Subject: Front wiper linkage assembly for our new small car

Hello,

We need a front windscreen wiper linkage assembly, complete with its 12 V drive, to move two arms in tandem. We build 200,000 cars a year, one unit each. We aim to pay 32 euros.

The glass fixes the two arm spindles: 708 mm apart, the second 42 mm lower, their arm ends leaning apart by 11 degrees each. Each arm's hub fits a 27 mm round with a 5 mm key, both with 1 degree of draft. The cowl has three M6 points on differently tilted faces. With the first spindle as zero and y towards the second, they lie at (27, -37), (-115, 323) and (-9, 768) mm. The harness plug has five 1.5 mm round receptacles in a row, 5 mm apart. At switch-off our switch joins the low-speed pin to a park output.

Everything, moving parts included, must fit in 950 x 200 x 200 mm and weigh no more than 4.5 kg.

We want a sweep of 70 to 95 degrees, 40 to 50 cycles a minute on low and at least 55 on high; the rules ask for 15 between the two. At switch-off the arms must return to within 3 degrees of the same place. With one arm blocked in packed snow at mid-wipe, its spindle must still push with 35 N m. If the blades are frozen down and the driver switches on, nothing may break, and the arms must wipe and park properly afterwards.

The unit lives under the cowl in rain, salt and dust, from -30 to 80 C, and should last 1.5 million cycles. Motor hum must not carry into the cabin.

Production is at a general car-component works: machining, forging, casting, presses, tube and wire work, plastics and rubber, welding, heat treatment and coating, with outside suppliers for motors, bearings, fasteners and electrical parts.

Regards,
Body systems purchasing

## Design

The unit is drawn arm side down; in the car it is turned over.

**What ice, snow and the glass ask**

1. **Two load cases.** A motor with 1.1 N m of stall torque, geared 51:1 at about 0.53 efficiency, gives 1.1 x 51 x 0.53 = 30 N m at the crank. Blocked at mid-wipe, one spindle gets 30 x 71/41 = 52 N m. Frozen at park is worse, because crank and rod are nearly in line there. If the arm winds up 6 degrees, I estimate 90 N m at its spindle and 1600 N in the long rod. These size the linkage.

**One motor for two arms**

2. **A central crank with two rods.** Each arm alone must push with 35 N m, so a motor for each arm could hardly be smaller; on the same frame, the second would add about 1.1 kg. Each would still need its own crank and lever, so at most the rods' 0.19 kg would be saved: 3.72 + 1.1 - 0.19 = 4.63 kg, over the limit before a second gearbox is counted. Driving one lever and linking it to the other needs a rod of about 700 mm. In 13 x 1 mm tube that buckles at 2.9 kN, less than twice the worst load. From the middle, the rods are 403 and 297 mm between balls, and the longer buckles at 8.7 kN.

3. **Lengths set the sweep.** A 41 mm crank and 71 mm levers give 2 x asin(41/71) = 71 degrees in a plane, and 72 with the splayed spindles. A 46 mm crank would wipe 82 degrees, but push too weakly when the worm runs poorly greased. There are no stops or return springs. A 95 degree sweep would bring the angle between rod and lever at the ends down from about 51 degrees to about 40, and raise the rod forces.

4. **The far ball hangs on the arm side of its lever.** Its rod then slopes 3 degrees; on the other side it would slope 8. The price is more bending in the far housing.

**Speed, push and park from one gearbox**

5. **Single-start worm, 51 teeth.** 2300 and 3300 rpm become 45 and 65 cycles a minute. Spur gears would need several stages; a worm does it in one and lets the motor lie flat beside the frame.

6. **Acetal wheel on a steel worm.** The price aim decides this. A bronze wheel would stand a hot stall better, but costs more metal and machining. The wheel sees 30/0.0256 = 1170 N at its teeth. They are 0.5 mm thicker than standard and the steel thread is thinner by as much.

7. **Park at the dead centre.** Three contacts run on a brass plate in the wheel's face. A 40 degree notch cuts the feed, and a 20 degree tab within it shorts the motor as a brake, 10 degrees later. Ten degrees of crank here move an arm by only about 1 degree.

**A frame that keeps the forces to itself**

8. **One bent tube, 22 x 1.5 mm, in S235.** It weighs about 0.5 kg. A pressed pan 100 mm wide and 2.5 mm thick would weigh 1.4 kg and twist more easily. An S355 plate, 2.5 mm thick, cradles the tube and carries the gearbox.

9. **Die-cast A380 housings, crimped on.** Aluminium can't be arc welded to the steel tube, so each housing has a spigot, reaching 76 mm from the spindle's axis, that the tube is dented into. The far spigot is cored from the side, which leaves its top and bottom whole against bending.

10. **Three rubber grommets.** Steel sleeves inside them take the bolts, so only rubber joins frame and body. Their 8 mm bores leave 1 mm a side round an M6 bolt.

**Joints that live in salt water**

11. **Pivots.** A 12 mm shaft runs in two oil-filled bronze bushes, 14 mm long and 55.7 mm apart between centres. An O-ring seals the arm end, a wave washer takes up end play, and a plastic shield covers the lever's root. In the 10.5 mm relief beside the serration, 90 N m gives 16T/(pi d3) = 396 MPa of shear, so that end is induction hardened.

12. **Ball joints.** The splayed spindles tilt the rods against the levers, so plain pins would bind. Acetal sockets snap over hardened steel balls, with foam rings to keep grease in and grit out.

13. **Gearbox.** A clipped cover on a foam gasket closes it. It breathes through a membrane that faces down in the car, so a hot box cooled by rain doesn't suck water past its seals.

**Making 200,000 a year**

- Tube: cut, bend to one 88 mm radius, coat after the plate is welded on, crimp.
- Plate: blank, draw, trim, pierce; sloped walls, inside radii of one thickness, holes after forming.
- Housings: die cast with draft and cored lumps; ream bearing seats, tap threads.
- Drive heads: zinc die casting, broached serration.
- Shafts and ball studs: cold head, finish, harden; the tails that are riveted stay soft.
- Mount sleeves, connector pins and contact rivets: cold head.
- Worm: turn, broach, harden; run-out at both thread ends.
- Levers, crank, washers, park plate and contact springs: stamp.
- Rods: saw and crimp.
- Sockets, shields, cover and wheel: mould with draft and even walls; hob the wheel's teeth.
- Bushes: sinter and size.
- Grommets and seals: press in rubber or foam; die-cut the gasket.
- Bought: two-speed motor with thermal breaker, screws with locking patches, crank nut, O-rings, wave washers, membrane.

**Putting it together**

1. Weld plate to tube; coat both; fit the plate's grommet and sleeve.
2. Press bushes into the housings; rivet ball studs into levers and crank.
3. Press each lever on its shaft and stake it; add shield and drive head, and rivet.
4. Pass each shaft through its washers, O-ring and housing; rivet on the retaining washer; fit the housing's grommet and sleeve.
5. Crimp the tube onto both spigots in a fixture.
6. Slide the greased worm on the motor shaft, screw the motor to the gear housing and set the thrust screw.
7. Fit wheel, seal and gasket; wire the cover and clip it on.
8. Screw the gearbox to the plate; fit the crank at park.
9. Crimp the sockets into the rods and snap them on, short rod first.
10. Test speed, sweep and park.

**Check against the brief**

- Volume: not shown; cycle times must be worked out for 200,000 a year.
- Spindles: met, 708 mm apart at the levers, 42 mm lower, 11 degrees each.
- Arm hubs: met, 27 mm round, 5 mm keyway, 1 degree of draft.
- Mounts: drawn at the given points, but with the second spindle 2 mm off the y axis; the buyer must confirm this and the heights and tilts of the cowl's faces.
- Plug: five 1.5 mm pins 5 mm apart, as asked; its outline and latch are still needed from the buyer.
- Room: met, 843 x 176 x 170 mm within 950 x 200 x 200, moving parts included.
- Mass: met, 3.72 of 4.5 kg.
- Sweep: met, 72 degrees at both spindles, between 70 and 95.
- Speeds: met, 45 and 65 a minute, 20 apart, against 40 to 50, 55 and 15.
- Park within 3 degrees: to be tested; it depends on how far the motor coasts.
- 35 N m at a blocked arm: met with good grease, 52 N m. If the worm runs poorly greased, about 21 N m at the crank gives 21 x 71/41 = 36 N m, where a 46 mm crank would leave 32 and miss. That is a thin margin and the 21 is an estimate, so that push must be measured with a poorly greased worm.
- Frozen blades: to be tested. The price of the short crank is that the rods pull up to 5% harder here than with a 46 mm one. I estimate 142 MPa in the far spigot, with 183 at one edge, and 198 in one small spot of the gear housing's webs, where the alloy yields at 160. The frame may set by 0.1 mm, about 0.1 degrees at an arm. A stiffer arm would load everything more. Both the webs and that spigot must be made stronger before release.
- 1.5 million cycles, -30 to 80 C, rain, salt, dust: to be tested.
- Hum: to be tested.
- 32 euros: not costed; that must come first. One motor, the acetal wheel, and headed, stamped and crimped parts serve it.

Weak spots that stay open:

- The wheel is the weakest link. Its teeth see about 60 MPa at stall; acetal bears about 65 cold and 35 at 80 C. A long hot stall would deform it if the breaker didn't end it. It must be larger with coarser teeth, or of bronze, unless the breaker is shown to trip in time.
- At 60 C a closed socket is estimated to hold 1580 N, slightly less than its worst load of 1600 N. Cold, it holds about 2400 N. Its wall must be thicker, and its hold at 80 C worked out.
- The motor's bearing is rated for 1.2 kN of thrust against 1170 N; a stronger one must be asked of its maker.
- The tube drains to about 2 mm of water in the car. Lying arm side down it would fill, so units must be stored dry.

design.py (build123d, millimetres) builds the pieces and their assembly, and ends with product, the parts list, where each made piece names the folder of its shop programs. Its other words: bodies: what moves as one, the first standing still; joins: how the copies of a body hold; joints: a tree, each at 0 in the pose drawn; flexible: thin and springy; loops: pins that close a linkage; couples: gears, screws, belts and cables; cables: drawn only; order: each copy with the way it comes from, and how far; show: about six seconds of the product at work; stands: false if it is held, hung or bolted down; set: formed after fitting; bends: pressed aside as the other moves; part_of: the larger machine; yearly: how many are made in a year; spec: the ratings, loads, sizes and flows of such a product; turn: leaves its place by turning. Part 1 of 2:

FILE: design.py
"""Front windscreen wiper module: 12 V worm drive, central crank, two link rods, two splayed pivots. It lies arm side down."""
from math import acos, asin, atan2, copysign, cos, degrees, pi, radians, sin, sqrt, tan

from build123d import *

# Layout. A pivot's origin lies on its lever's upper face, the gearbox's on the plate's seat.
SPLAY = 11
NEAR = Location((0, 0, 41), (-SPLAY, 0, 0))
FAR = Location((2, 707, 83), (SPLAY, 0, 0))
GEAR_X, GEAR_Y, SEAT_Z = -53, 409, 96
GEARBOX = Location((GEAR_X, GEAR_Y, SEAT_Z))
NEAR_PARK, FAR_PARK = 140, 148
CRANK_PARK = 90
DRAFT = 1.5

# Frame tube
TUBE_D, TUBE_WALL, TUBE_BEND_R = 22, 1.5, 88
TUBE_X, TUBE_Z, TUBE_GAP = 25, 117, 22
TUBE_BENDS_Y = (226, 520)
SWAGE, SWAGE_FROM = 0.2, 26  # the spigot slides in with this play a side, and the crimp closes it
DENT_R, DENT_DEPTH, ROUND_DENTS, LONG_DENT, LONG_DENT_ANGLE = 5.5, 2.2, (36, 66), (45, 57), 32
DIMPLE_D, DIMPLE_HOLE_D, DIMPLE_ANGLE = 9, 6, -52  # the dimple at the bend drains the tube in the car; it is countersunk

# Motor plate
PLATE_T, TRAY_DEPTH, TRAY_SLOPE, PLATE_BEND_R = 2.5, 4, 30, 2.5
PLATE_R = (PLATE_BEND_R + PLATE_T, PLATE_BEND_R)  # crests and hollows of the upper face
LEG_ROOT, LEG_HEADING, LEG_SLOPE, LEG_BEND_R, LEG_REACH = (-93, 327), 190, 38, 14, 29
RAMP_X, CRADLE_ANGLE = (6, 15), 30
PLATE_EDGE = [(-117, 321, 11), (-108, 290, -17), (-80, 307, 14), (3, 278, -14), (22, 276, 4), (28, 276, 4), (27, 470, 5), (-76, 441, 28), (-130, 376, -26), (-119, 332, 12)]
TRAY = [(-126, 322, 30), (-92, 294, -14), (-60, 321, 25), (-24, 321, 25), (-24, 445, 25), (-74, 439, 25), (-125, 383, -25)]  # its rim runs down the leg
SEAT = [(-91, 345, 7), (-26, 346, 8), (-19, 410, 10), (-76, 437, 13), (-119, 384, -30)]
COLLAR_D, COLLAR_H, BOSS_HOLE_D = 38, 3, 28
DRAIN_AT, DRAIN_D = (-48, 322), 10
TAB_AT, TAB_SIZE = (-5, 292), (10, 7)

# Pivot housings
BARREL_Z, BARREL_D = (3.3, 35, 76), (22, 25, 20.5)  # foot, waist, top
SPIGOT_D, SPIGOT_L = TUBE_D - 2 * (TUBE_WALL + SWAGE), 76
SPIGOT_POCKETS, SPIGOT_POCKET_W = ((13, 23), (26, 48), (51, 73)), 7  # a rib closes the tube's mouth
SIDE_POCKETS, SIDE_POCKET_W = ((13, 23), (26, 35), (38, 48), (51, 72)), 6  # the far ball hangs behind its lever and bends that spigot most, so its top and bottom stay whole
EAR_TILT, EAR_R, EAR_H, EAR_WALL = (11, -21, 0), 18, 8, 3
EAR_FLAT, EAR_RAMP, FRONT_RAMP = 8, 27, 16  # the walls start to rise this far from the eye, at these angles
NEAR_EAR, FAR_EAR, KNUCKLE = (27, -42, 20.5), (-11, 68, 29), (20, -12, 4.5)
GATE_W, GATE_T = 7, 1.7  # the gate's trimmed stub on the ear
PIP_D, PIP_AT = 4.5, (-4.5, -13.5)
EJECTOR_POST, EJECTOR_TOP, EJECTOR_PAD = (0, -14, 3.2), 24.5, (6, -21, 4.5)
NEAR_FOOT, FAR_FOOT = 4.5, 13
GROMMET_D, GROMMET_NECK_D, GROMMET_LIP = 24, 16, 5.5
GROMMET_BARB, GROMMET_FOOT = 2, 6.5  # the foot stands the sleeve's flange 3 proud of the ear's rim
SLEEVE_D, SLEEVE_BORE = 10.5, 8  # for M6 body bolts, with room to adjust
GROMMET_BORE, GROMMET_SQUEEZE = 10, 1  # the bolt squeezes the rubber until it meets the sleeve
SLEEVE_FLANGE_D, SLEEVE_FLANGE_T = 17, 2

# Pivots
SHAFT_D, PLAY = 12, 0.05
RUN, BUSH_TIGHT = 0.09, 1 / 300  # a bush is this share larger than its seat; pressing and plating take up half the play
SNUG, TIGHT = 0.015, 0.05  # interference of knurled pins, whose crests are left out, and of the squares and the serration
RIVET_PLAY, STAKE_LIP, STAKE_H = 0.2, 0.8, 0.8
BUSH_WALL, BUSH_L, BORE_LEAD = 1.5, 14, 0.4
ORING_CORD, ORING_ROOM = 1.8, 3  # its gland lies between a bush and a thrust washer
SHAFT_COLLAR_D, SHAFT_COLLAR_T, SHAFT_LEAD = 20, 2, (0.5, 1.5)
LEVER_SQUARE, CRANK_SQUARE, SQUARE_R = 13, 10, 0.8  # headed squares drive the levers and the crank
SERRATIONS, SERRATION_MODULE, RELIEF_L = 29, 0.4, 5.5  # the head's serration is hobbed beside a relief, not rolled
SHANK_D, SERRATION_ROOT_D = SERRATION_MODULE * (SERRATIONS + 2), SERRATION_MODULE * (SERRATIONS - 2.5)
WASHER_D, WASHER_PLAY, WASHER_T = 23, 0.2, 0.8
WAVE_BORE, WAVE_T, WAVE_FREE, WAVES = 12.5, 0.25, 0.9, 3
WAVE_GAP = BARREL_Z[0] - WASHER_T - SHAFT_COLLAR_T
RETAINER_D, RETAINER_T, RETAINER_HOLE, PEEN_D, PEEN_H = 27, 1.5, 9, 12.5, 1.6
LEVER_R, LEVER_T = 71, 4.5
LEVER = [(0, 0, 13), (76, -8, 3), (70, 0, 12), (76, 8, 3)]
SHIELD_WALL, SHIELD_L, SHIELD_SLEEVE_D, FLAP_X, FLAP_TOP = 2, 44, 15.5, (2, 39), (-19, 10)
HEAD_D, HEAD_TOP, HEAD_H, HEAD_RECESS = 27, -26, 13, 2
HEAD_FLOOR, HEAD_HOLE, HEAD_PEEN_ROOM = 2, 8.2, 2  # the serration bottoms on a floor, and the shaft is riveted over behind it
KEY_ANGLE, KEY_W, KEY_DEPTH = 90, 5, 2  # the keyway that drives the arm

# Linkage
BALL_D, BALL_PLAY, BALL_FLAT, BALL_NECK_D, BALL_H = 12, 0.15, 5, 10, 11.5
INNER_BALL_D, INNER_NECK_D = 16, 14
STUD_STEP, STUD_CONE, STUD_HOLE = 1, 1.25, 8.2
CRANK_R, CRANK_T, CRANK_TOP, CRANK_BALLS = 41, 7, -11, (19, 36)
CRANK_STUD_HOLE, CRANK_STUD_COLLAR_D, CRANK_PEEN_D, CRANK_THREAD_L = 12.2, 20, 17, 9.5
CRANK_SQUARE_L = 5.2  # it ends inside the crank, so that the nut stays on full thread
LEVER_STUD_BALLS = [(BALL_H, BALL_D, BALL_NECK_D)]  # height, ball and the neck under it
CRANK_STUD_BALLS = [(CRANK_BALLS[0], INNER_BALL_D, INNER_NECK_D), (CRANK_BALLS[1], BALL_D, BALL_NECK_D)]
CRANK = [(0, 0, 15), (CRANK_R, 0, 14.5)]
CRANK_HOLES = [(0, CRANK_SQUARE - 0.5), (CRANK_R, CRANK_STUD_HOLE)]
LEVER_HOLES = [(0, LEVER_SQUARE - 0.5), (26, 6), (LEVER_R, STUD_HOLE)]
SOCKET_D, SOCKET_RIM, SOCKET_NECK = 26, 2.5, 18
SOCKET_SKIRT, SOCKET_SNAP, SOCKET_LIP = 5, 0.35, 2.3  # the mouth snaps over the ball
SOCKET_GROOVE_Z, SOCKET_GROOVE_R = -1, 0.6  # the groove round the mouth ends in a round floor short of the ball's middle, so the seat is solid in the rod's line
OPEN_TOP, OPEN_HOLE = 5.5, BALL_D + 0.6  # the outer ball passes through the open socket's crown
TONGUE_L, TONGUE_CORE_D = 29, (4.5, 5.5)
ROD_D, ROD_WALL, CRIMPS, CRIMP_PITCH, CRIMP_R, CRIMP_DEPTH = 13, 1, 4, 5.5, 4, 0.5
SEAL_W, SEAL_BULGE, SEAL_BEAD_R = 5, 1.5, 2.75
SEAL_H, SEAL_SINK, SEAL_GRIP = 8.7, 0.35, 0.3  # a foam dust ring, drawn free and squeezed by 25%

# Worm drive
MODULE, TEETH, WORM_D, BACKLASH, PRESSURE_ANGLE = 1, 51, 10, 0.15, 14.5  # two or three teeth share the load
WHEEL_PHASE = 90  # where the teeth stand at park, in degrees of the worm
THICKEN = 0.5  # the plastic teeth are this much thicker than standard, the steel thread thinner
HELIX = degrees(asin(MODULE / WORM_D))
LEAD = pi * MODULE / cos(radians(HELIX))
WHEEL_D = TEETH * LEAD / pi
WORM_X, WORM_Z = (WHEEL_D + WORM_D) / 2, 42
WHEEL_W, WHEEL_WEB, WHEEL_RIM_R, WHEEL_RIBS = 12, 3.3, 22.5, 12
WHEEL_TOP = WORM_Z + WHEEL_W / 2
WORM_ENDS, WORM_HUB_END, WORM_THREAD, CENTRE_DEPTH = (-41, 29), -22, 12, 2
WORM_NECK_D, WORM_NECK_FILLET = 7.4, 2  # just under the thread's root
TIP_D, TIP_BUSH_Y, TIP_BUSH_L = 6, 20, 8
TIP_BUSH_D = TIP_D + 2 * BUSH_WALL
THRUST_BOSS_Y, THRUST_BOSS_W, THRUST_SCREW_L, THRUST_PLAY = 34, 11, 16, 0.2  # an M6 screw stops the worm's tip when the arms overrun

# Gear housing and cover
CUP_R, CUP_WALL, CUP_Z = 30.5, 2.5, (29, WORM_Z, 49.8)
CUP = [(0, 0, CUP_R), (41.5, -24.5, 6), (41.5, 40, 6), (6, 40, 6)]
BACK_Y = CUP[2][1] + CUP[2][2]
OUTPUT_D, WHEEL_KNURL_D = 16, 14
CRANK_WAVE_BORE, CRANK_WAVE_GAP, CRANK_WAVE_FREE = 16.5, 0.7, 1.3  # a wave washer over the crank takes up the output shaft's end play
BOSS_D, BOSS_Z = 24, (CRANK_TOP + CRANK_WAVE_GAP + WASHER_T, 32.5)
WHEEL_FOOT = BOSS_Z[1] + WASHER_T + PLAY
LEG_R, LEG_ANGLES, LEG_D, LEG_TAP, LEG_BLOCK_Z = 34, (0, 135, 225), 11, 16, (26, 46)
WEB_T, WEB_Z, WEB_BLEND = 5.5, 12, 13  # a web from each leg braces the boss against the rods' pull
FLANGE_Y, FLANGE_T, FLANGE_R, SCREW_R, SCREW_ANGLE, DOWEL_AT = -44, 7, 32, 36, 137, (-30.5, 13)
PILOT_D, PILOT_DEPTH, PASSAGE_R, PASSAGE_SIDE, NECK_R = 16, 3, 6.5, 7, 8.5
FACE_SEAL_R, FACE_SEAL_DEPTH = 17, 1.55  # groove for an O-ring 32 x 2
FENCE_X, FENCE_Y, FENCE_Z = (7.6, 9.1), (-20, 16), 46  # keeps the wires off the worm
CLIP_W, CLIP_T, CLIP_WINDOW, CLIP_BARB, CLIP_GAP, CLIP_END_Z = 13, 1.4, 7, 0.65, 2.5, 30
CLIPS = [Rot(0, 0, a) * Pos(CUP_R, y) for a, y in ((172, 0), (258, 0), (134, -21))] + [Pos(CUP[1][0] + CUP[1][2], y) for y in (-14, 30)]
LIP_W, LIP_H = 1.2, 2.2  # a lip inside the cover locates the gasket
GASKET_T, DECK_Z, COVER_WALL, SKIRT_Z, RING_Z, HUB_Z, HUB_D, RIBS = 2.5, 51.5, 2, 46.5, 58.5, 61, 21, 8
HOOD_X, HOOD_Y, HOOD_Z, BULKHEAD_Y, LATCH_X = (-1, 35), (33, 67), (47.5, 60.5), (43.5, 47.5), (20, 24)
VENT_AT, VENT_D, MEMBRANE_D, MEMBRANE_T = (37, 26), 2.5, 8, 0.3  # the gearbox breathes here, clear of the worm's grease; it faces down in the car

# Park switch and connector
PIN_D, PIN_PITCH, PIN_Z, PIN_Y = 1.5, 5, 54.5, (37, 58)  # for 1.5 mm round receptacles
PINS_X = [6 + k * PIN_PITCH for k in range(5)]  # high, ground, park output, park feed, low
TRACKS = PINS_X[1:4]
PLUG_KEY_X, PLUG_KEY_H = (12.7, 14.3), 2  # an off-centre rib stops a reversed plug at the mouth
PARK_T, PARK_NOTCH, PARK_TAB = 0.8, 40, 20  # the feed breaks 10 degrees before the brake closes
PEG_D, PEG_HOLE, PEG_HEAD_D, PEG_HEAD_H = 1.6, 1.8, 2.9, 0.55
FINGER_T, FINGER_W, FINGER_BEND_R, FINGER_PEGS_Y = 0.4, 4, 1.2, (24, 32)
TAG_Y, KNEE_Y, TOE_Y = 39, 20, (4, -2.5)
CONTACT_D, CONTACT_H, CONTACT_HOLE, CONTACT_PEEN = 2.8, 1, 1.3, (2, 0.4)

# Motor
CAN_D, CAN_L, CAN_FLANGE_T, MOTOR_SHAFT_D, MOTOR_SHAFT_L = 60, 81, 2, 8, 13
WORM_SEAT_Y = FLANGE_Y + MOTOR_SHAFT_L  # the worm slides on, greased, and lies between the shaft's shoulder and the thrust screw
WORM_SLIP, MOTOR_SHAFT_LEAD = 0.03, (0.3, 1.2)
WORM_SQUARE, WORM_SQUARE_L, WORM_SQUARE_PLAY = 5, 5.5, 0.1  # the shaft's square end drives the worm
WORM_PILOT_D, WORM_PILOT_L = WORM_SQUARE + 0.2, WORM_SQUARE_L + 2  # with room for the broach's chips
TERMINALS = [(11, z) for z in (-3, 0, 3)]

LOW = (Align.CENTER, Align.CENTER, Align.MIN)
HIGH = (Align.CENTER, Align.CENTER, Align.MAX)


def lean(height, angle=DRAFT):
    return abs(height) * tan(radians(angle))


def polar(radius, angle):
    return radius * cos(radians(angle)), radius * sin(radians(angle))


def belt(circles, grow=0, z=0):
    """The face inside a taut line round circles (x, y, r), anticlockwise; a negative r is a hollow corner."""
    wheels = [(Vector(x, y, z), r + grow) for x, y, r in circles]
    if len(wheels) == 1:
        return Face(Wire.make_circle(wheels[0][1], Plane(wheels[0][0])))
    runs, edges = [], []
    for (a, ra), (b, rb) in zip(wheels, wheels[1:] + wheels[:1]):
        out = (b - a).normalized().rotate(Axis.Z, -degrees(acos((ra - rb) / (b - a).length)))
        runs.append((a + out * ra, b + out * rb))
    for (p, q), (start, _) in zip(runs, runs[1:] + runs[:1]):
        edges += [Edge.make_line(p, q), Edge.make_tangent_arc(q, q - p, start)]
    return Face(Wire(edges))


def corners(x0, x1, y0, y1, r):
    return [(x0 + r, y0 + r, r), (x1 - r, y0 + r, r), (x1 - r, y1 - r, r), (x0 + r, y1 - r, r)]


def drafted(circles, widest, *ends, angle=DRAFT, grow=0):
    """A body on that outline, which narrows by its draft from the level `widest` toward each end."""
    return Solid.make_loft([belt(circles, grow - lean(z - widest, angle), z).outer_wire() for z in sorted((widest, *ends))], ruled=True)


def half_section(*points):
    """A profile of (radius, z) to revolve; a third number rounds that corner."""
    face = Face(Wire.make_polygon([(p[0], 0, p[1]) for p in points]))
    for r, z, radius in (p for p in points if len(p) == 3):
        face = face.fillet_2d(radius, [face.vertices().sort_by_distance((r, 0, z))[0]])
    return face


def serration_outline(grow=0, turn=0):
    tooth = [(SERRATION_ROOT_D, 0.08), (SHANK_D, 0.42), (SHANK_D, 0.58), (SERRATION_ROOT_D, 0.92)]  # diameter, and share of the pitch
    return [polar((d + grow) / 2, turn + (k + share) * 360 / SERRATIONS) for k in range(SERRATIONS) for d, share in tooth]


def prism(outline, low, high):
    return Solid.extrude(Face(Wire.make_polygon([(x, y, low) for x, y in outline])), (0, 0, high - low))


def square(size, low, high):
    return Solid.extrude(belt(corners(-size / 2, size / 2, -size / 2, size / 2, SQUARE_R), z=low), (0, 0, high - low))


def under(plane):
    return plane * Solid.make_box(600, 600, 200, Plane((-300, -300, -200)))


# ---------------------------------------------------------------- frame

LEGS = [polar(LEG_R, a) for a in LEG_ANGLES]
TUBE_PATH = [(NEAR * Pos(0, 0, BARREL_Z[1])).position, *(Vector(TUBE_X, y, TUBE_Z) for y in TUBE_BENDS_Y), (FAR * Pos(0, 0, BARREL_Z[1])).position]


def spigot_plane(pivot):
    """In the pivot's own frame: x runs along the spigot, y lies level. The die parts on this plane."""
    way = (pivot.inverse() * Pos(TUBE_PATH[1 if pivot is NEAR else 2])).position - Vector(0, 0, BARREL_Z[1])
    return Plane((0, 0, BARREL_Z[1]), way, way.cross(Vector(0, 0, 1).cross(way)))


def ear_plane(centre):
    return Plane(Location(centre, EAR_TILT))


def punch(radius, length):
    with BuildPart() as tool:
        revolve(half_section((0, -radius - length / 2), (radius, -radius - length / 2, radius - 0.5), (radius, radius + length / 2, radius - 0.5), (0, radius + length / 2)), Axis.Z)
    return Rot(0, 90, 0) * tool.part


def dents(pivot, grow=0):
    """The crimping punches, as they stand at the end of their stroke."""
    lift, r = TUBE_D / 2 - SWAGE + DENT_R - DENT_DEPTH, DENT_R + grow
    ball, bar = Solid.make_sphere(r).rotate(Axis.Y, 90), punch(r, LONG_DENT[1] - LONG_DENT[0])
    spots = [(x, 0, ball) for x in ROUND_DENTS] + [(sum(LONG_DENT) / 2, a, bar) for a in (-LONG_DENT_ANGLE, LONG_DENT_ANGLE)]
    return [spigot_plane(pivot).location * Rot(a, 0, 0) * Pos(x, 0, lift) * tool for x, a, tool in spots]


def swage_die(pivot, grow=0):
    r, end = TUBE_D / 2 - grow, SPIGOT_L + 2
    ring = half_section((r + 0.1, SWAGE_FROM), (r + 5, SWAGE_FROM), (r + 5, end + 2), (r + 0.1, end + 2), (r - SWAGE, end), (r - SWAGE, SWAGE_FROM + 2))
    return spigot_plane(pivot).location * Rot(0, 90, 0) * Solid.revolve(ring, 360, Axis.Z)


def tube_line():
    first, second, third, last = TUBE_PATH
    with BuildLine() as line:
        FilletPolyline(first + (second - first).normalized() * TUBE_GAP, second, third, last + (third - last).normalized() * TUBE_GAP, radius=TUBE_BEND_R)
    return line.wire()


def dimple():
    middle = tube_line().order_edges()[1] @ 0.5
    return Location(middle, (0, DIMPLE_ANGLE, 0)) * Pos(0, 0, TUBE_D / 2)


def make_frame_tube(crimped=True):
    path = tube_line()
    start = Plane(path @ 0, z_dir=path % 0)
    outside, bore = (Solid.sweep(Face(Wire.make_circle(d / 2, start)), path) for d in (TUBE_D, TUBE_D - 2 * TUBE_WALL))
    punches = lambda grow: [pivot * tool for pivot in (NEAR, FAR) for tool in (swage_die(pivot, grow), *dents(pivot, grow))] if crimped else []
    with BuildPart() as tube:
        add(outside - punches(0))
        add(bore - punches(TUBE_WALL), mode=Mode.SUBTRACT)
        with Locations(dimple()):
            CounterSinkHole(DIMPLE_HOLE_D / 2, DIMPLE_D / 2, 5, 90)
    return tube.part


LEG_FRAME = Location((*LEG_ROOT, SEAT_Z - TRAY_DEPTH), (0, 0, LEG_HEADING))
LEG_EYE = LEG_FRAME * Rot(0, LEG_SLOPE, 0) * Pos(LEG_REACH, 0)


def under_leg(rise):
    """All that lies under the tray's floor and the leg's slope, raised by `rise`."""
    knee, reach = rise * tan(radians(LEG_SLOPE / 2)), 100
    side = half_section((-250, rise), (knee, rise, LEG_BEND_R + rise), (reach, rise - lean(reach - knee, LEG_SLOPE)), (reach, -90), (-250, -90))
    return LEG_FRAME * Pos(0, -250) * Solid.extrude(side, (0, 400, 0))


def plate_die(sink):
    """All that lies under the plate's upper face (sink 0) or its lower face (sink PLATE_T)."""
    top, deep, side = SEAT_Z - sink, SEAT_Z - 42, sink * tan(radians(45 - TRAY_SLOPE / 2))
    crest, root = PLATE_R[0] - sink, PLATE_R[1] + sink
    with BuildPart() as tray:
        add(drafted(TRAY, top + 1, deep, angle=TRAY_SLOPE, grow=side + lean(1, TRAY_SLOPE)))
        add(drafted(SEAT, deep - 1, top + 2, angle=TRAY_SLOPE, grow=lean(top - deep + 1, TRAY_SLOPE) - side), mode=Mode.SUBTRACT)
        add(under_leg(-sink), mode=Mode.SUBTRACT)
        fillet(tray.edges(Select.NEW), root)
    vee = TUBE_Z - TUBE_D / 2 / cos(radians(CRADLE_ANGLE))
    with BuildSketch(Plane.XZ) as saddle:
        add(Plane.XZ.to_local_coords(half_section((-20, 80), (60, 80), (60, vee + lean(60 - TUBE_X, CRADLE_ANGLE)), (TUBE_X, vee, TUBE_D / 2),
            (RAMP_X[1], vee + lean(TUBE_X - RAMP_X[1], CRADLE_ANGLE), PLATE_R[0]), (RAMP_X[0], SEAT_Z, PLATE_R[1]), (-20, SEAT_Z))))
        if sink:
            offset(amount=-sink)
    rim = COLLAR_D / 2 - lean(sink, 22.5)
    collar = half_section((0, -1), (rim + 2 * COLLAR_H, -1), (rim + 2 * COLLAR_H, 0), (rim + COLLAR_H, 0, root), (rim, COLLAR_H, crest), (0, COLLAR_H))
    with BuildPart() as die:
        add(under_leg(TRAY_DEPTH - sink))
        add(Pos(0, 240) * Solid.extrude(saddle.sketch.face(), (0, 260, 0)))
        add(tray.part, mode=Mode.SUBTRACT)
        fillet(die.edges(Select.NEW), crest)
        add(Pos(GEAR_X, GEAR_Y, top) * Solid.revolve(collar, 360, Axis.Z))
    return die.part


def plate_outline():
    with BuildSketch() as outline:
        add(belt(PLATE_EDGE))
        with Locations(TAB_AT):
            RectangleRounded(*TAB_SIZE, 1.5)
    return outline.face()


def plate_holes():
    screws = [(GEAR_X + x, GEAR_Y + y, 6.6) for x, y in LEGS]
    return [(GEAR_X, GEAR_Y, BOSS_HOLE_D), (*DRAIN_AT, DRAIN_D), *screws]

def make_motor_plate():
    with BuildPart() as plate:
        extrude(plate_outline(), TUBE_Z, dir=(0, 0, 1))
        add(plate_die(0), mode=Mode.INTERSECT)
        add(plate_die(PLATE_T), mode=Mode.SUBTRACT)
        for x, y, d in plate_holes():
            with Locations((x, y, SEAT_Z)):
                Cylinder(d / 2, 30, mode=Mode.SUBTRACT)
        with Locations(LEG_EYE):
            Cylinder(GROMMET_NECK_D / 2, 4 * PLATE_T, mode=Mode.SUBTRACT)
    return plate.part

def ear_ramp(centre, angle):
    face = ear_plane(centre)
    return Plane(Plane(face.origin, face.z_dir.cross(Vector(centre[0], centre[1])).cross(face.z_dir), face.z_dir) * Location((-EAR_FLAT, 0, 0), (0, angle, 0)))


def ear_top(pivot, centre):
    """All that lies under the parting: the ear's face, then a ramp up to the spigot's plane."""
    return (under(spigot_plane(pivot)) & under(ear_ramp(centre, EAR_RAMP))) + under(ear_plane(centre))


def front_relief():
    """Lowers the near ear's front wall, up to the barrel."""
    over = ear_ramp(NEAR_EAR, FRONT_RAMP) * Solid.make_box(38, 30, 20, Plane((-38, -30, 0)))
    return over - drafted([(0, 0, BARREL_D[1] / 2 + 1.5)], 0, BARREL_Z[2])


def rounded_top(core, radius=1.2):
    return core.fillet(radius, core.faces().sort_by(Axis.Z)[-1].edges())


def ear_outline(centre, posts):
    return [(0, 0, BARREL_D[0] / 2 - 0.5), (centre[0], centre[1], EAR_R), *posts]


def ear_recess(centre, grow=0):
    return rounded_top(drafted([(centre[0], centre[1], EAR_R - EAR_WALL)], 0, BARREL_Z[1], grow=grow) & under(ear_plane(centre).offset(-PLATE_T)))


def gate_mouth(centre):
    """Just under the ear's face at its tip; x leads out along the face."""
    level, side = ear_plane(centre).offset(-GATE_T / 2), 1 if centre[1] > 0 else -1
    inside, outside = (level.intersect(Axis((centre[0], centre[1] + side * reach, 0), (0, 0, 1))) for reach in (EAR_R - 1.5, EAR_R))
    return Plane(inside, outside - inside, level.z_dir)


def ear_window(outline, posts):
    """The room between the ear's walls and those posts, with round corners; it widens upward."""
    with BuildPart() as room:
        with BuildSketch():
            add(belt(outline, -EAR_WALL - lean(BARREL_Z[1])))
            for x, y, r in [(0, 0, BARREL_D[1] / 2 + 0.15), *posts]:
                with Locations((x, y)):
                    Circle(r + lean(BARREL_Z[1]), mode=Mode.SUBTRACT)
            offset(amount=-1)
            offset(amount=1)
        extrude(amount=BARREL_Z[1] + 5, dir=(0, 0, 1), taper=-DRAFT)
    return room.part


def spigot_pockets(pivot):
    """They core the spigot out from below, with ribs between them."""
    along = spigot_plane(pivot)
    heading = Rot(0, 0, degrees(atan2(along.x_dir.Y, along.x_dir.X)))
    run = Vector(along.x_dir.X, along.x_dir.Y).length
    return [rounded_top(heading * drafted(corners(a * run, b * run, -SPIGOT_POCKET_W / 2, SPIGOT_POCKET_W / 2, 3), BARREL_Z[1] - 9, BARREL_Z[2]) & under(along.offset(3.5))) for a, b in SPIGOT_POCKETS]


def side_pockets(pivot):
    """A slide cores the spigot out from +x, along its middle, with ribs between the pockets."""
    along, w = spigot_plane(pivot), SIDE_POCKET_W / 2
    across = Vector(0, along.x_dir.Y, along.x_dir.Z)
    side, run = Plane(along.origin, across, (-1, 0, 0)), across.length
    floor = side.location.inverse() * under(Plane(along.origin - along.y_dir * w, z_dir=-along.y_dir))
    return [side * rounded_top(drafted(corners(a * run, b * run, -w, w, w - 0.5), -SPIGOT_D, SPIGOT_D, grow=lean(SPIGOT_D / 2)) & floor) for a, b in SIDE_POCKETS]


def ear_core(centre):
    """The cored lead of the grommet's hole, which is then drilled square to the ear's face."""
    return drafted([(centre[0], centre[1], GROMMET_NECK_D / 2 - 2)], BARREL_Z[1] + 5, 0)


def pivot_housing(pivot, centre, foot, reamed, cores, posts=(), pads=()):
    along, face, (x, y, z) = spigot_plane(pivot), ear_plane(centre), centre
    level, top, outline = Vector(along.x_dir.X, along.x_dir.Y), BARREL_Z[1] + 5, ear_outline(centre, posts)
    openings = [ear_window(outline, posts) - under(face), ear_window(outline, [(x, y, EAR_R - 0.5), *posts, *pads]), ear_recess(centre), ear_core(centre)]
    with BuildPart() as housing:
        add(drafted(outline, top, foot) & ear_top(pivot, centre))
        split(bisect_by=face.offset(-EAR_H))
        add(gate_mouth(centre) * Solid.make_box(5, GATE_W, GATE_T, Plane((0, -GATE_W / 2, -GATE_T / 2))) & drafted(corners(x - EAR_R, x + EAR_R, y - EAR_R, y + EAR_R, 1), top, 0, angle=0))
        for opening in openings:
            add(opening, mode=Mode.SUBTRACT)
        with BuildSketch(Plane((0, 0, BARREL_Z[0]), level, (0, 0, 1))):
            Circle(BARREL_D[0] / 2)
        with BuildSketch(along):
            Ellipse(BARREL_D[1] / 2 / level.length, BARREL_D[1] / 2)
        with BuildSketch(Plane((0, 0, BARREL_Z[2]), level, (0, 0, 1))):
            Circle(BARREL_D[2] / 2)
        loft(ruled=True)
        with Locations(along.location * Rot(0, 90, 0)):
            Cylinder(SPIGOT_D / 2, SPIGOT_L, align=LOW)
        add([*cores, *dents(pivot, TUBE_WALL)], mode=Mode.SUBTRACT)
        if reamed:
            with Locations(face):
                Cylinder(GROMMET_NECK_D / 2, 3 * PLATE_T, mode=Mode.SUBTRACT)
        revolve(bush_bore(SHAFT_D, *BARREL_Z, reamed), Axis.Z, mode=Mode.SUBTRACT)
    return housing.part


def bush_bore(shaft, foot, waist, top, reamed):
    """Cored from both ends with a lead-in, then reamed through in one pass."""
    r, mouth = shaft / 2 + BUSH_WALL - (0 if reamed else 0.3), shaft / 2 + BUSH_WALL + BORE_LEAD
    lead_in, middle = lean(mouth - r, 60), [] if reamed else [(r - lean(max(top - waist, waist - foot)), waist)]
    return half_section((0, foot), (mouth, foot), (r, foot + lead_in), *middle, (r, top - lead_in), (mouth, top), (0, top))


def make_near_housing(reamed=True):
    with BuildPart() as housing:
        add(pivot_housing(NEAR, NEAR_EAR, NEAR_FOOT, reamed, spigot_pockets(NEAR), [KNUCKLE], [EJECTOR_PAD]))
        add(front_relief(), mode=Mode.SUBTRACT)
        add(drafted([EJECTOR_POST], NEAR_FOOT, EJECTOR_TOP) - under(ear_plane(NEAR_EAR).offset(-EAR_H)))
        with Locations(ear_ramp(NEAR_EAR, FRONT_RAMP).intersect(Axis((*PIP_AT, 0), (0, 0, 1)))):
            Sphere(PIP_D / 2)
    return housing.part


def make_far_housing(reamed=True):
    return pivot_housing(FAR, FAR_EAR, FAR_FOOT, reamed, side_pockets(FAR))


def make_grommet():
    r, neck, top, low = GROMMET_D / 2, GROMMET_NECK_D / 2, GROMMET_LIP, -PLATE_T - GROMMET_FOOT
    with BuildPart() as grommet:
        revolve(half_section((GROMMET_BORE / 2, low), (neck, low), (neck + GROMMET_BARB, low + 2.5), (neck + GROMMET_BARB, -PLATE_T), (neck, -PLATE_T), (neck, 0), (r, 0), (r, top, 0.8), (GROMMET_BORE / 2, top)), Axis.Z)
    return grommet.part


def make_sleeve():
    r, bore, low, top = SLEEVE_D / 2, SLEEVE_BORE / 2, -PLATE_T - GROMMET_FOOT, GROMMET_LIP - GROMMET_SQUEEZE
    with BuildPart() as sleeve:
        revolve(half_section((bore, low - SLEEVE_FLANGE_T), (SLEEVE_FLANGE_D / 2, low - SLEEVE_FLANGE_T), (SLEEVE_FLANGE_D / 2, low), (r, low), (r, top), (bore, top)), Axis.Z)
    return sleeve.part


# ---------------------------------------------------------------- pivots

def bush(bore, length):
    with BuildPart() as part:
        Cylinder((bore / 2 + BUSH_WALL) * (1 + BUSH_TIGHT), length, align=LOW)
        Hole(bore / 2)
    return part.part


def make_bush():
    return bush(SHAFT_D, BUSH_L)


def make_gear_bush():
    return bush(OUTPUT_D, BUSH_L)


def rivet_tail(hole, shoulder, grip, peened, head=PEEN_D, height=PEEN_H, play=RIVET_PLAY):
    """Profile points from a shoulder through a plate `grip` thick (downward if negative): upset into the hole and over it, or as headed."""
    face, end = shoulder + grip, shoulder + grip + copysign(height, grip)
    if peened:
        return [(hole / 2, shoulder), (hole / 2, face), (head / 2, face), (head / 2, end), (0, end)]
    d = hole - play
    end = shoulder + (hole ** 2 * grip + head ** 2 * (end - face)) / d ** 2
    return [(d / 2, shoulder), (d / 2, end), (0, end)]


HEAD_SEAT = (HEAD_TOP - HEAD_H + HEAD_PEEN_ROOM + HEAD_FLOOR, HEAD_TOP - HEAD_RECESS)
RELIEF = (SERRATION_ROOT_D - 0.1, HEAD_SEAT[1], HEAD_SEAT[1] + RELIEF_L)


def square_end(staked):
    """As headed, the lever's square is longer by what is staked over the lever."""
    spare = lambda size: size ** 2 - pi * SHANK_D ** 2 / 4
    return -LEVER_T - (0 if staked else STAKE_H * spare(LEVER_SQUARE + 2 * STAKE_LIP) / spare(LEVER_SQUARE))


def arm_end_rivet(peened):
    """Upset, it swells tight in the head's floor."""
    return rivet_tail(HEAD_HOLE + TIGHT, HEAD_SEAT[0], -HEAD_FLOOR, peened)[::-1]


def pivot_journal(peened, stock=0):
    """Profile points from the collar to the retainer's rivet, with a lead-in for the O-ring."""
    r, collar, top = (SHAFT_D - RUN) / 2 + stock, SHAFT_COLLAR_T + stock, BARREL_Z[2] + PLAY
    return [(SHAFT_COLLAR_D / 2, 0), (SHAFT_COLLAR_D / 2, collar), (r, collar), (r, top - SHAFT_LEAD[1]), (r - SHAFT_LEAD[0], top), *rivet_tail(RETAINER_HOLE, top, RETAINER_T, peened)]


def make_pivot_shaft(peened=True):
    neck, shank = RELIEF[0] / 2, SHANK_D / 2
    with BuildPart() as shaft:
        revolve(half_section(*arm_end_rivet(peened), (neck, HEAD_SEAT[0]), (neck, RELIEF[2]), (shank, RELIEF[2]), (shank, 0), *pivot_journal(peened)), Axis.Z)
        add([prism(serration_outline(), *HEAD_SEAT), square(LEVER_SQUARE, square_end(peened), 0)])
        if peened:
            add(square(LEVER_SQUARE + 2 * STAKE_LIP, -LEVER_T - STAKE_H, -LEVER_T))
    return shaft.part


def washer(d, hole, thickness):
    with BuildPart() as part:
        Cylinder(d / 2, thickness, align=LOW)
        Hole(hole / 2)
    return part.part


def make_retaining_washer():
    return washer(RETAINER_D, RETAINER_HOLE, RETAINER_T)


def make_thrust_washer():
    return washer(WASHER_D, SHAFT_D + WASHER_PLAY, WASHER_T)


def make_gear_washer():
    return washer(BOSS_D, OUTPUT_D + WASHER_PLAY, WASHER_T)


def arm(outline, holes, thickness, drive, broached):
    with BuildPart() as part:
        extrude(belt(outline), thickness, dir=(0, 0, -1))
        for x, d in holes:
            with Locations((x, 0)):
                Hole(d / 2)
        if broached:
            add(square(drive - TIGHT, -thickness, 0), mode=Mode.SUBTRACT)
    return part.part


def make_lever(broached=True):
    return arm(LEVER, LEVER_HOLES, LEVER_T, LEVER_SQUARE, broached)


def flap_section(*points):
    return Solid.extrude(Face(Wire.make_polygon([(FLAP_X[0] - 5, y, z) for y, z in points])), (FLAP_X[1] - FLAP_X[0] + 10, 0, 0))


def flap_room():
    return drafted(corners(*FLAP_X, -60, 0, 1), -2, FLAP_TOP[1] + 1)


def make_shield():
    floor, hub, sleeve, end = -LEVER_T - SHIELD_WALL, LEVER[0][2] + 1, SHIELD_SLEEVE_D / 2, HEAD_TOP - HEAD_RECESS
    (y, z), w = FLAP_TOP, SHIELD_WALL
    with BuildPart() as shield:
        add(drafted(LEVER, 0, floor, grow=w + 0.3))
        add(flap_section((-11, -1), (-15.3, -1), (-15.4, 2), (y, z), (y + w, z + 0.3), (-13.4, 2), (-11, 2)) & flap_room())
        add(drafted(LEVER, 3, -LEVER_T, grow=0.3), mode=Mode.SUBTRACT)
        add(drafted(corners(FLAP_X[1] + 0.5, SHIELD_L + 9, -30, -10, 1), floor - 1, 1), mode=Mode.SUBTRACT)
        add(drafted(corners(SHIELD_L, SHIELD_L + 60, -30, 30, 1), floor - 1, 1), mode=Mode.SUBTRACT)
        add(drafted(corners(SHIELD_L - 3.4, SHIELD_L - 0.4, -9, 13.3, 1), floor, floor - 5.5, angle=9))  # drip lip
        revolve(half_section((0, floor), (hub, floor), (hub - 0.3, floor - 7, 4), (sleeve + 0.3, floor - 7.5), (sleeve, end), (0, end)), Axis.Z)
        revolve(half_section((0, -LEVER_T), (hub - w, -LEVER_T), (hub - w - 0.3, floor - 5, 2), (SHANK_D / 2 + 0.3, floor - 5.5), (SHANK_D / 2 + 0.1, end), (0, end)), Axis.Z, mode=Mode.SUBTRACT)
    return shield.part


HEAD_BORE, HEAD_BOTTOM = serration_outline(-2 * TIGHT, -KEY_ANGLE), HEAD_SEAT[0] - HEAD_TOP


def make_drive_head(broached=True):
    r, low, room, core = HEAD_D / 2, -HEAD_H, PEEN_D / 2 + 0.5, SERRATION_ROOT_D / 2 - 0.1
    hole = [(core, -HEAD_RECESS), (core - lean(HEAD_BOTTOM + HEAD_RECESS), HEAD_BOTTOM), (HEAD_HOLE / 2, HEAD_BOTTOM), (HEAD_HOLE / 2, low + HEAD_PEEN_ROOM), (room, low + HEAD_PEEN_ROOM, 0.4), (room + 0.1, low)]
    with BuildPart() as pocket:
        revolve(half_section((8.9, low), (9.2, -6.5, 0.6), (10.9, -6.5, 0.6), (11.2, low)), Axis.Z)
        add(drafted(corners(0, r, -KEY_W, KEY_W, 1), 0, low, angle=2), mode=Mode.SUBTRACT)  # solid behind the keyway
    with BuildPart() as head:
        revolve(half_section((r, 0), (9.2, 0), (9, -HEAD_RECESS, 0.6), *hole, (r - lean(HEAD_H, 1), low, 0.8)), Axis.Z)
        add([pocket.part, drafted(corners(r - KEY_DEPTH - 0.4, r + 3, -KEY_W / 2, KEY_W / 2, 0.3), low, 0, angle=1)], mode=Mode.SUBTRACT)
        if broached:
            add(prism(HEAD_BORE, HEAD_BOTTOM, 0), mode=Mode.SUBTRACT)
    return head.part


# ---------------------------------------------------------------- linkage

def make_crank(broached=True):
    return arm(CRANK, CRANK_HOLES, CRANK_T, CRANK_SQUARE, broached)


def lever_stud_foot(peened):
    return rivet_tail(STUD_HOLE, 0, -LEVER_T, peened)[::-1] + [(BALL_NECK_D / 2 + STUD_CONE, 0), (BALL_NECK_D / 2 + STUD_CONE, STUD_STEP)]


def crank_stud_foot(peened):
    collar, seat = CRANK_STUD_COLLAR_D / 2, CRANK_BALLS[0] - BALL_H
    return rivet_tail(CRANK_STUD_HOLE, 0, -CRANK_T, peened, CRANK_PEEN_D)[::-1] + [(collar, 0), (collar, seat), (INNER_NECK_D / 2 + STUD_CONE, seat)]


def stud(foot, balls):
    starts = [foot[-1][1] + STUD_CONE] + [z for z, _, _ in balls]
    necks = [(neck / 2, level) for start, (z, _, neck) in zip(starts, balls) for level in (start, z)]
    with BuildPart() as part:
        revolve(half_section(*foot, *necks, (0, starts[-1])), Axis.Z)
        for z, d, _ in balls:
            with Locations((0, 0, z)):
                Sphere(d / 2)
        split(bisect_by=Plane.XY.offset(starts[-1] + BALL_FLAT), keep=Keep.BOTTOM)
    return part.part


def make_lever_stud(peened=True):
    return stud(lever_stud_foot(peened), LEVER_STUD_BALLS)


def make_crank_stud(peened=True):
    return stud(crank_stud_foot(peened), CRANK_STUD_BALLS)


def dust_ring(neck):
    """It stands on a round bead, whose middle is at z = 0."""
    d, width = neck - SEAL_GRIP, SEAL_W + SEAL_BULGE
    with BuildPart() as seal:
        with BuildSketch(Plane.XZ):
            with Locations(((d + width) / 2, 0)):
                SlotOverall(width, 2 * SEAL_BEAD_R)
            with Locations((d / 2, 0)):
                Rectangle(SEAL_W, SEAL_H - SEAL_BEAD_R, align=Align.MIN)
            fillet(vertices().group_by(Axis.Y)[-1], 1.5)
        revolve(axis=Axis.Z)
    return seal.part


def make_joint_seal():
    return dust_ring(BALL_NECK_D)


def make_crank_seal():
    return dust_ring(INNER_NECK_D)


def crimp_rolls(start, way, grow=0):
    return [Pos(0, 0, start + way * CRIMP_PITCH * (k + 0.8)) * Solid.make_torus(ROD_D / 2 + CRIMP_R - CRIMP_DEPTH, CRIMP_R + grow) for k in range(CRIMPS)]


def socket_r(ball):
    return (SOCKET_D + ball - BALL_D) / 2


def tongue_core(ball):
    return Pos(SOCKET_NECK + TONGUE_L, 0) * Rot(0, -90, 0) * Solid.make_cone(TONGUE_CORE_D[1] / 2, TONGUE_CORE_D[0] / 2, TONGUE_L + SOCKET_NECK - socket_r(ball) + 1)


def socket(ball, crown, pocket):
    r, seat, mouth, low = socket_r(ball), (ball + BALL_PLAY) / 2, (ball - SOCKET_SNAP) / 2, -SOCKET_SKIRT
    throat, tongue, end = sqrt(seat ** 2 - mouth ** 2), ROD_D / 2 - ROD_WALL, SOCKET_NECK + TONGUE_L
    lip, groove = seat + SOCKET_LIP, seat + SOCKET_LIP + 1.5
    side = [(0, low), (lip, low), (lip + 0.1, -SOCKET_RIM), (r - 0.3, -SOCKET_RIM, 1.2), (r, 0), (r - 0.03, 0.8)]
    with BuildPart() as part:
        revolve(half_section((0, r - 4), (tongue - 1.5, r - 4), (tongue + 0.7, r + 1), (tongue + 0.7, SOCKET_NECK), (tongue, SOCKET_NECK), (tongue, end - 1), (tongue - 0.5, end), (0, end)), Axis.Z)
        add(crimp_rolls(SOCKET_NECK, 1, ROD_WALL), mode=Mode.SUBTRACT)
    with BuildPart() as end_piece:
        revolve(half_section(*side, *crown), Axis.Z)
        add([Rot(0, 90, 0) * part.part, drafted([(0, 0, r - 0.6), (r - 2, 0, tongue + 1)], 0, 0.7 - SOCKET_RIM, 1, angle=5)])
        add(tongue_core(ball), mode=Mode.SUBTRACT)
        Sphere(seat, mode=Mode.SUBTRACT)
        revolve(half_section(*pocket), Axis.Z, mode=Mode.SUBTRACT)
        revolve(half_section((0, -throat), (mouth, -throat), (mouth + 1.8, low), (0, low)), Axis.Z, mode=Mode.SUBTRACT)
        revolve(half_section((lip + 0.1, SOCKET_GROOVE_Z, SOCKET_GROOVE_R), (groove, SOCKET_GROOVE_Z, SOCKET_GROOVE_R), (groove + 0.1, low - 1), (lip - 0.1, low - 1)), Axis.Z, mode=Mode.SUBTRACT)  # lets the mouth spread
    return end_piece.part


def make_socket():
    return socket(BALL_D, [(7.2, 5.8), (6.6, 9, 2.5), (0, 9.5)], [(0, 0), (4.5, 0), (4.2, 7, 1.2), (0, 7.2)])


def make_open_socket():
    return socket(INNER_BALL_D, [(10, OPEN_TOP), (0, OPEN_TOP)], [(0, 0), (OPEN_HOLE / 2, 0), (OPEN_HOLE / 2, OPEN_TOP), (0, OPEN_TOP)])


NEAR_LEVER, FAR_LEVER = NEAR * Rot(0, 0, NEAR_PARK), FAR * Rot(0, 0, FAR_PARK)
CRANK_PLACE = GEARBOX * Pos(0, 0, CRANK_TOP) * Rot(0, 0, CRANK_PARK)
NEAR_STUD = NEAR_LEVER * Pos(LEVER_R, 0)
FAR_STUD = FAR_LEVER * Pos(LEVER_R, 0, -LEVER_T) * Rot(180, 0, 0)
CRANK_STUD = CRANK_PLACE * Pos(CRANK_R, 0, -CRANK_T) * Rot(180, 0, 0)
NEAR_BALL, FAR_BALL = ((place * Pos(0, 0, BALL_H)).position for place in (NEAR_STUD, FAR_STUD))
INNER_BALL, OUTER_BALL = ((CRANK_STUD * Pos(0, 0, z)).position for z in CRANK_BALLS)


def rod_length(a, b):
    return (b - a).length - 2 * SOCKET_NECK


def rod_ends(a, b):
    """The places of a rod's two sockets: the first is closed upward, the second downward."""
    first = Plane(a, b - a, (b - a).cross(Vector(0, 0, 1).cross(b - a))).location
    return first, first * Pos((b - a).length, 0) * Rot(0, 180, 0)

def rod(length, crimped):
    rolls = lambda grow: crimp_rolls(0, 1, grow) + crimp_rolls(length, -1, grow) if crimped else []
    with BuildPart() as part:
        add(Solid.make_cylinder(ROD_D / 2, length) - rolls(0))
        add(Solid.make_cylinder(ROD_D / 2 - ROD_WALL, length) - rolls(ROD_WALL), mode=Mode.SUBTRACT)
    return part.part


def make_long_rod(crimped=True):
    return rod(rod_length(NEAR_BALL, OUTER_BALL), crimped)


def make_short_rod(crimped=True):
    return rod(rod_length(INNER_BALL, FAR_BALL), crimped)


# ---------------------------------------------------------------- gearbox

FACE = Location((WORM_X, FLANGE_Y, WORM_Z), (90, 0, 0))  # the motor's seat: z points along the can

SCREWS = [polar(SCREW_R, SCREW_ANGLE + a) for a in (0, 180)]
FLANGE = [(*SCREWS[0], 8), (0, 0, FLANGE_R), (*SCREWS[1], 8), (0, 0, FLANGE_R)]
PASSAGE = [(0, 0, PASSAGE_R), (PASSAGE_SIDE, 0, PASSAGE_R)]


def flange_room():
    """In front of the flange's back, which is drafted both ways from the parting."""
    back, reach = FLANGE_Y + FLANGE_T, 200
    points = [(back, WORM_Z), (back - lean(reach), WORM_Z + reach), (back - reach, WORM_Z), (back - lean(reach), WORM_Z - reach)]
    return Solid.extrude(Face(Wire.make_polygon([(-reach, y, z) for y, z in points])), (2 * reach, 0, 0))


def worm_passage():
    return FACE * drafted(PASSAGE, 0, FLANGE_Y + CUP_R - 8, grow=0.5)


def tip_core():
    return FACE * drafted([(0, 0, TIP_BUSH_D / 2 - 0.3)], FLANGE_Y - TIP_BUSH_Y + 2, FLANGE_Y - TIP_BUSH_Y - TIP_BUSH_L - 2, angle=2.5)


def thrust_core():
    return FACE * drafted([(0, 0, 2.3)], FLANGE_Y - TIP_BUSH_Y - TIP_BUSH_L - 1, FLANGE_Y - BACK_Y + 1)


def thrust_pocket(grow=0):
    """Cores the thrust screw's boss out from below."""
    return rounded_top(drafted(corners(WORM_X - 3.2, WORM_X + 3.2, THRUST_BOSS_Y + CUP_WALL, BACK_Y - CUP_WALL, 1.5), CUP_Z[0] - 1, WORM_Z - THRUST_BOSS_W / 2, angle=3, grow=grow), 0.8)


def leg_pockets(grow=0):
    return [drafted([(*polar(LEG_R + 0.5, angle), 3.7)], LEG_BLOCK_Z[1], LEG_TAP + 6, angle=2, grow=grow) for angle in LEG_ANGLES]


def leg_web():
    """From a leg to the boss; its lower edge curves down into the boss's wall."""
    inner, foot = BOSS_D / 2 - 0.5, WEB_Z - WEB_BLEND
    arch = half_section((inner, foot - 1), (inner, WEB_Z, WEB_BLEND), (LEG_R, WEB_Z), (LEG_R, foot - 1))
    return drafted(corners(BOSS_D / 2 - 2, LEG_R - 3, -WEB_T / 2, WEB_T / 2, 0.6), CUP_Z[0], foot) - Pos(0, -WEB_T) * Solid.extrude(arch, (0, 2 * WEB_T, 0))


def make_gear_housing(machined=True):
    floor, waist, rim = CUP_Z
    with BuildPart() as chamber:
        add(drafted(CUP, rim, floor + CUP_WALL, angle=2.5, grow=-CUP_WALL))
        add(drafted([(0, 0, BOSS_D / 2)], floor, BOSS_Z[1], angle=3), mode=Mode.SUBTRACT)
        add(drafted(corners(WORM_X - 7.5, WORM_X + 7.5, TIP_BUSH_Y - 0.4, TIP_BUSH_Y + TIP_BUSH_L + 0.4, 2), floor + 1, waist + 7), mode=Mode.SUBTRACT)
        fillet(chamber.edges().group_by(Axis.Z)[0], 1)
        add(drafted(corners(WORM_X - THRUST_BOSS_W / 2, WORM_X + THRUST_BOSS_W / 2, THRUST_BOSS_Y, BACK_Y + 2, 2), floor + 1, waist + THRUST_BOSS_W / 2), mode=Mode.SUBTRACT)
        add(drafted(corners(WORM_X + FENCE_X[0], WORM_X + FENCE_X[1], *FENCE_Y, 0.5), floor, FENCE_Z, grow=lean(FENCE_Z - floor)), mode=Mode.SUBTRACT)
    with BuildPart() as housing:
        add(drafted(CUP, waist, floor, rim))
        add(FACE * drafted(FLANGE, -FLANGE_T, 0, angle=2) & flange_room())
        add(FACE * Pos(0, 0, -FLANGE_T + 1) * Solid.extrude(belt(PASSAGE, NECK_R - PASSAGE_R), (0, 0, -12)))
        add(drafted(CUP, rim + 3, rim, grow=0.5), mode=Mode.SUBTRACT)
        for x in (15, 43):  # braces of the flange
            add(drafted(corners(x - 1.5, x + 1.5, FLANGE_Y + FLANGE_T - 2, 4 - CUP_R, 0.6), waist, floor, SKIRT_Z - 0.5))
        root = BOSS_D / 2 + lean(floor - BOSS_Z[0])
        revolve(half_section((0, BOSS_Z[0]), (BOSS_D / 2, BOSS_Z[0]), (root, floor, 1.5), (root + 3, floor), (0, floor + 1)), Axis.Z)
        for angle in LEG_ANGLES:
            with Locations(Rot(0, 0, angle)):
                add(drafted([(LEG_R, 0, LEG_D / 2 + lean(floor, 1))], floor, 0, angle=1))
                add(leg_web())
                if angle:
                    add(drafted(corners(CUP_R - 4, LEG_R + 6.5, -6.7, 6.7, 2.5), waist, *LEG_BLOCK_Z))
        for clip in CLIPS:
            lug = half_section((-1.5, waist), (CLIP_GAP + CLIP_BARB, waist), (CLIP_GAP + CLIP_BARB - 0.1, waist + 1), (CLIP_GAP - 0.6, waist + 4), (-1.5, waist + 6))
            add(clip * (Pos(0, -4) * Solid.extrude(lug, (0, 8, 0)) & drafted(corners(-3, 6, -3, 3, 1), waist, waist + 7)))
        add(chamber.part, mode=Mode.SUBTRACT)
        add([*leg_pockets(), thrust_pocket()], mode=Mode.SUBTRACT)
        add([worm_passage(), tip_core(), thrust_core(), FACE * drafted([(0, 0, PILOT_D / 2 - 0.4)], 0, -PILOT_DEPTH)], mode=Mode.SUBTRACT)
        groove = half_section((FACE_SEAL_R - 1.1, 0), (FACE_SEAL_R - 1, -FACE_SEAL_DEPTH, 0.4), (FACE_SEAL_R + 1.7, -FACE_SEAL_DEPTH, 0.4), (FACE_SEAL_R + 1.8, 0))
        add([FACE * Solid.revolve(ring, 360, Axis.Z) for ring in (groove, half_section((20.5, 0), (21, -4, 1), (28, -4, 1), (28.5, 0)))], mode=Mode.SUBTRACT)
        add(FACE * drafted([(*DOWEL_AT, 1.5)], 0, CAN_FLANGE_T + 1.5))
        revolve(bush_bore(OUTPUT_D, BOSS_Z[0], sum(BOSS_Z) / 2, BOSS_Z[1], machined), Axis.Z, mode=Mode.SUBTRACT)
        if machined:
            add(FACE * Solid.revolve(half_section((0, 0), (PILOT_D / 2, 0), (PILOT_D / 2, -PILOT_DEPTH), (0, -PILOT_DEPTH - lean(PILOT_D / 2, 31))), 360, Axis.Z), mode=Mode.SUBTRACT)
            add(FACE * Pos(0, 0, FLANGE_Y - TIP_BUSH_Y + 1) * Cylinder(TIP_BUSH_D / 2, TIP_BUSH_L + 2, align=HIGH, mode=Mode.PRIVATE), mode=Mode.SUBTRACT)
            with Locations(*[FACE * Pos(x, y) for x, y in SCREWS]):
                Cylinder(2.5, FLANGE_T, align=HIGH, mode=Mode.SUBTRACT)  # M5
            with Locations(Location((WORM_X, THRUST_BOSS_Y - 1, WORM_Z), (-90, 0, 0))):
                Cylinder(3, THRUST_SCREW_L, align=LOW, mode=Mode.SUBTRACT)  # M6
            add([Pos(x, y) * Solid.revolve(half_section((0, 0), (3, 0), (3, LEG_TAP), (2.5, LEG_TAP), (2.5, LEG_TAP + 3), (0, LEG_TAP + 4.5)), 360, Axis.Z) for x, y in LEGS], mode=Mode.SUBTRACT)  # M6
        else:
            add([drafted([(x, y, 2.2)], 0, LEG_TAP, angle=2.4) for x, y in LEGS], mode=Mode.SUBTRACT)
    return housing.part


def make_gasket():
    with BuildPart() as gasket:
        extrude(belt(CUP, -0.2) - belt(CUP, -CUP_WALL - 0.2), GASKET_T, dir=(0, 0, 1))
    return gasket.part


def peg(thickness, staked, flush=False):
    """Stands on z = 0, through a strip of that thickness. Staked, it fills the hole and has a head on the strip, or flush in a countersink."""
    r, head = PEG_HOLE / 2, PEG_HEAD_D / 2
    neck = thickness - PEG_HEAD_H if flush else thickness
    top = neck + PEG_HEAD_H
    formed = Solid.revolve(half_section((0, 0), (r, 0), (r, neck), *([(head, top)] if flush else [(head, neck), (r, top)]), (0, top)), 360, Axis.Z)
    return formed if staked else Solid.make_cone(PEG_D / 2 + 0.01, PEG_D / 2 - 0.01, formed.volume / (pi * PEG_D ** 2 / 4))


def clip_window():
    return drafted(corners(CLIP_GAP - 0.2, CLIP_GAP + 4, -CLIP_WINDOW / 2, CLIP_WINDOW / 2, 0.3), DECK_Z + 4, WORM_Z, angle=0.6, grow=0.1)


def plug_room():
    """The socket of the five-way plug, with its key and the pins' holes."""
    mouth = Location((0, HOOD_Y[1], 0), (-90, 0, 0))
    room = drafted(corners(HOOD_X[0] + 2.5, HOOD_X[1] - 2, -HOOD_Z[1] + 2, -HOOD_Z[0] - 2, 4), 0, BULKHEAD_Y[1] - HOOD_Y[1], angle=0.6)
    holes = [Pos(x, -PIN_Z) * Solid.make_cylinder((PIN_D - SNUG) / 2, HOOD_Y[1] - BULKHEAD_Y[0] + 1, Plane((0, 0, 0), z_dir=(0, 0, -1))) for x in PINS_X]
    key = drafted(corners(*PLUG_KEY_X, -HOOD_Z[0] - 2 - PLUG_KEY_H, -HOOD_Z[0], 0.4), BULKHEAD_Y[1] - HOOD_Y[1] - 1, 1, angle=0.6, grow=0.2)
    return mouth * (room - key + holes)


def latch_window():
    return drafted(corners(*LATCH_X, HOOD_Y[1] - 7, HOOD_Y[1] - 4, 0.5), HOOD_Z[1], HOOD_Z[1] - 3)
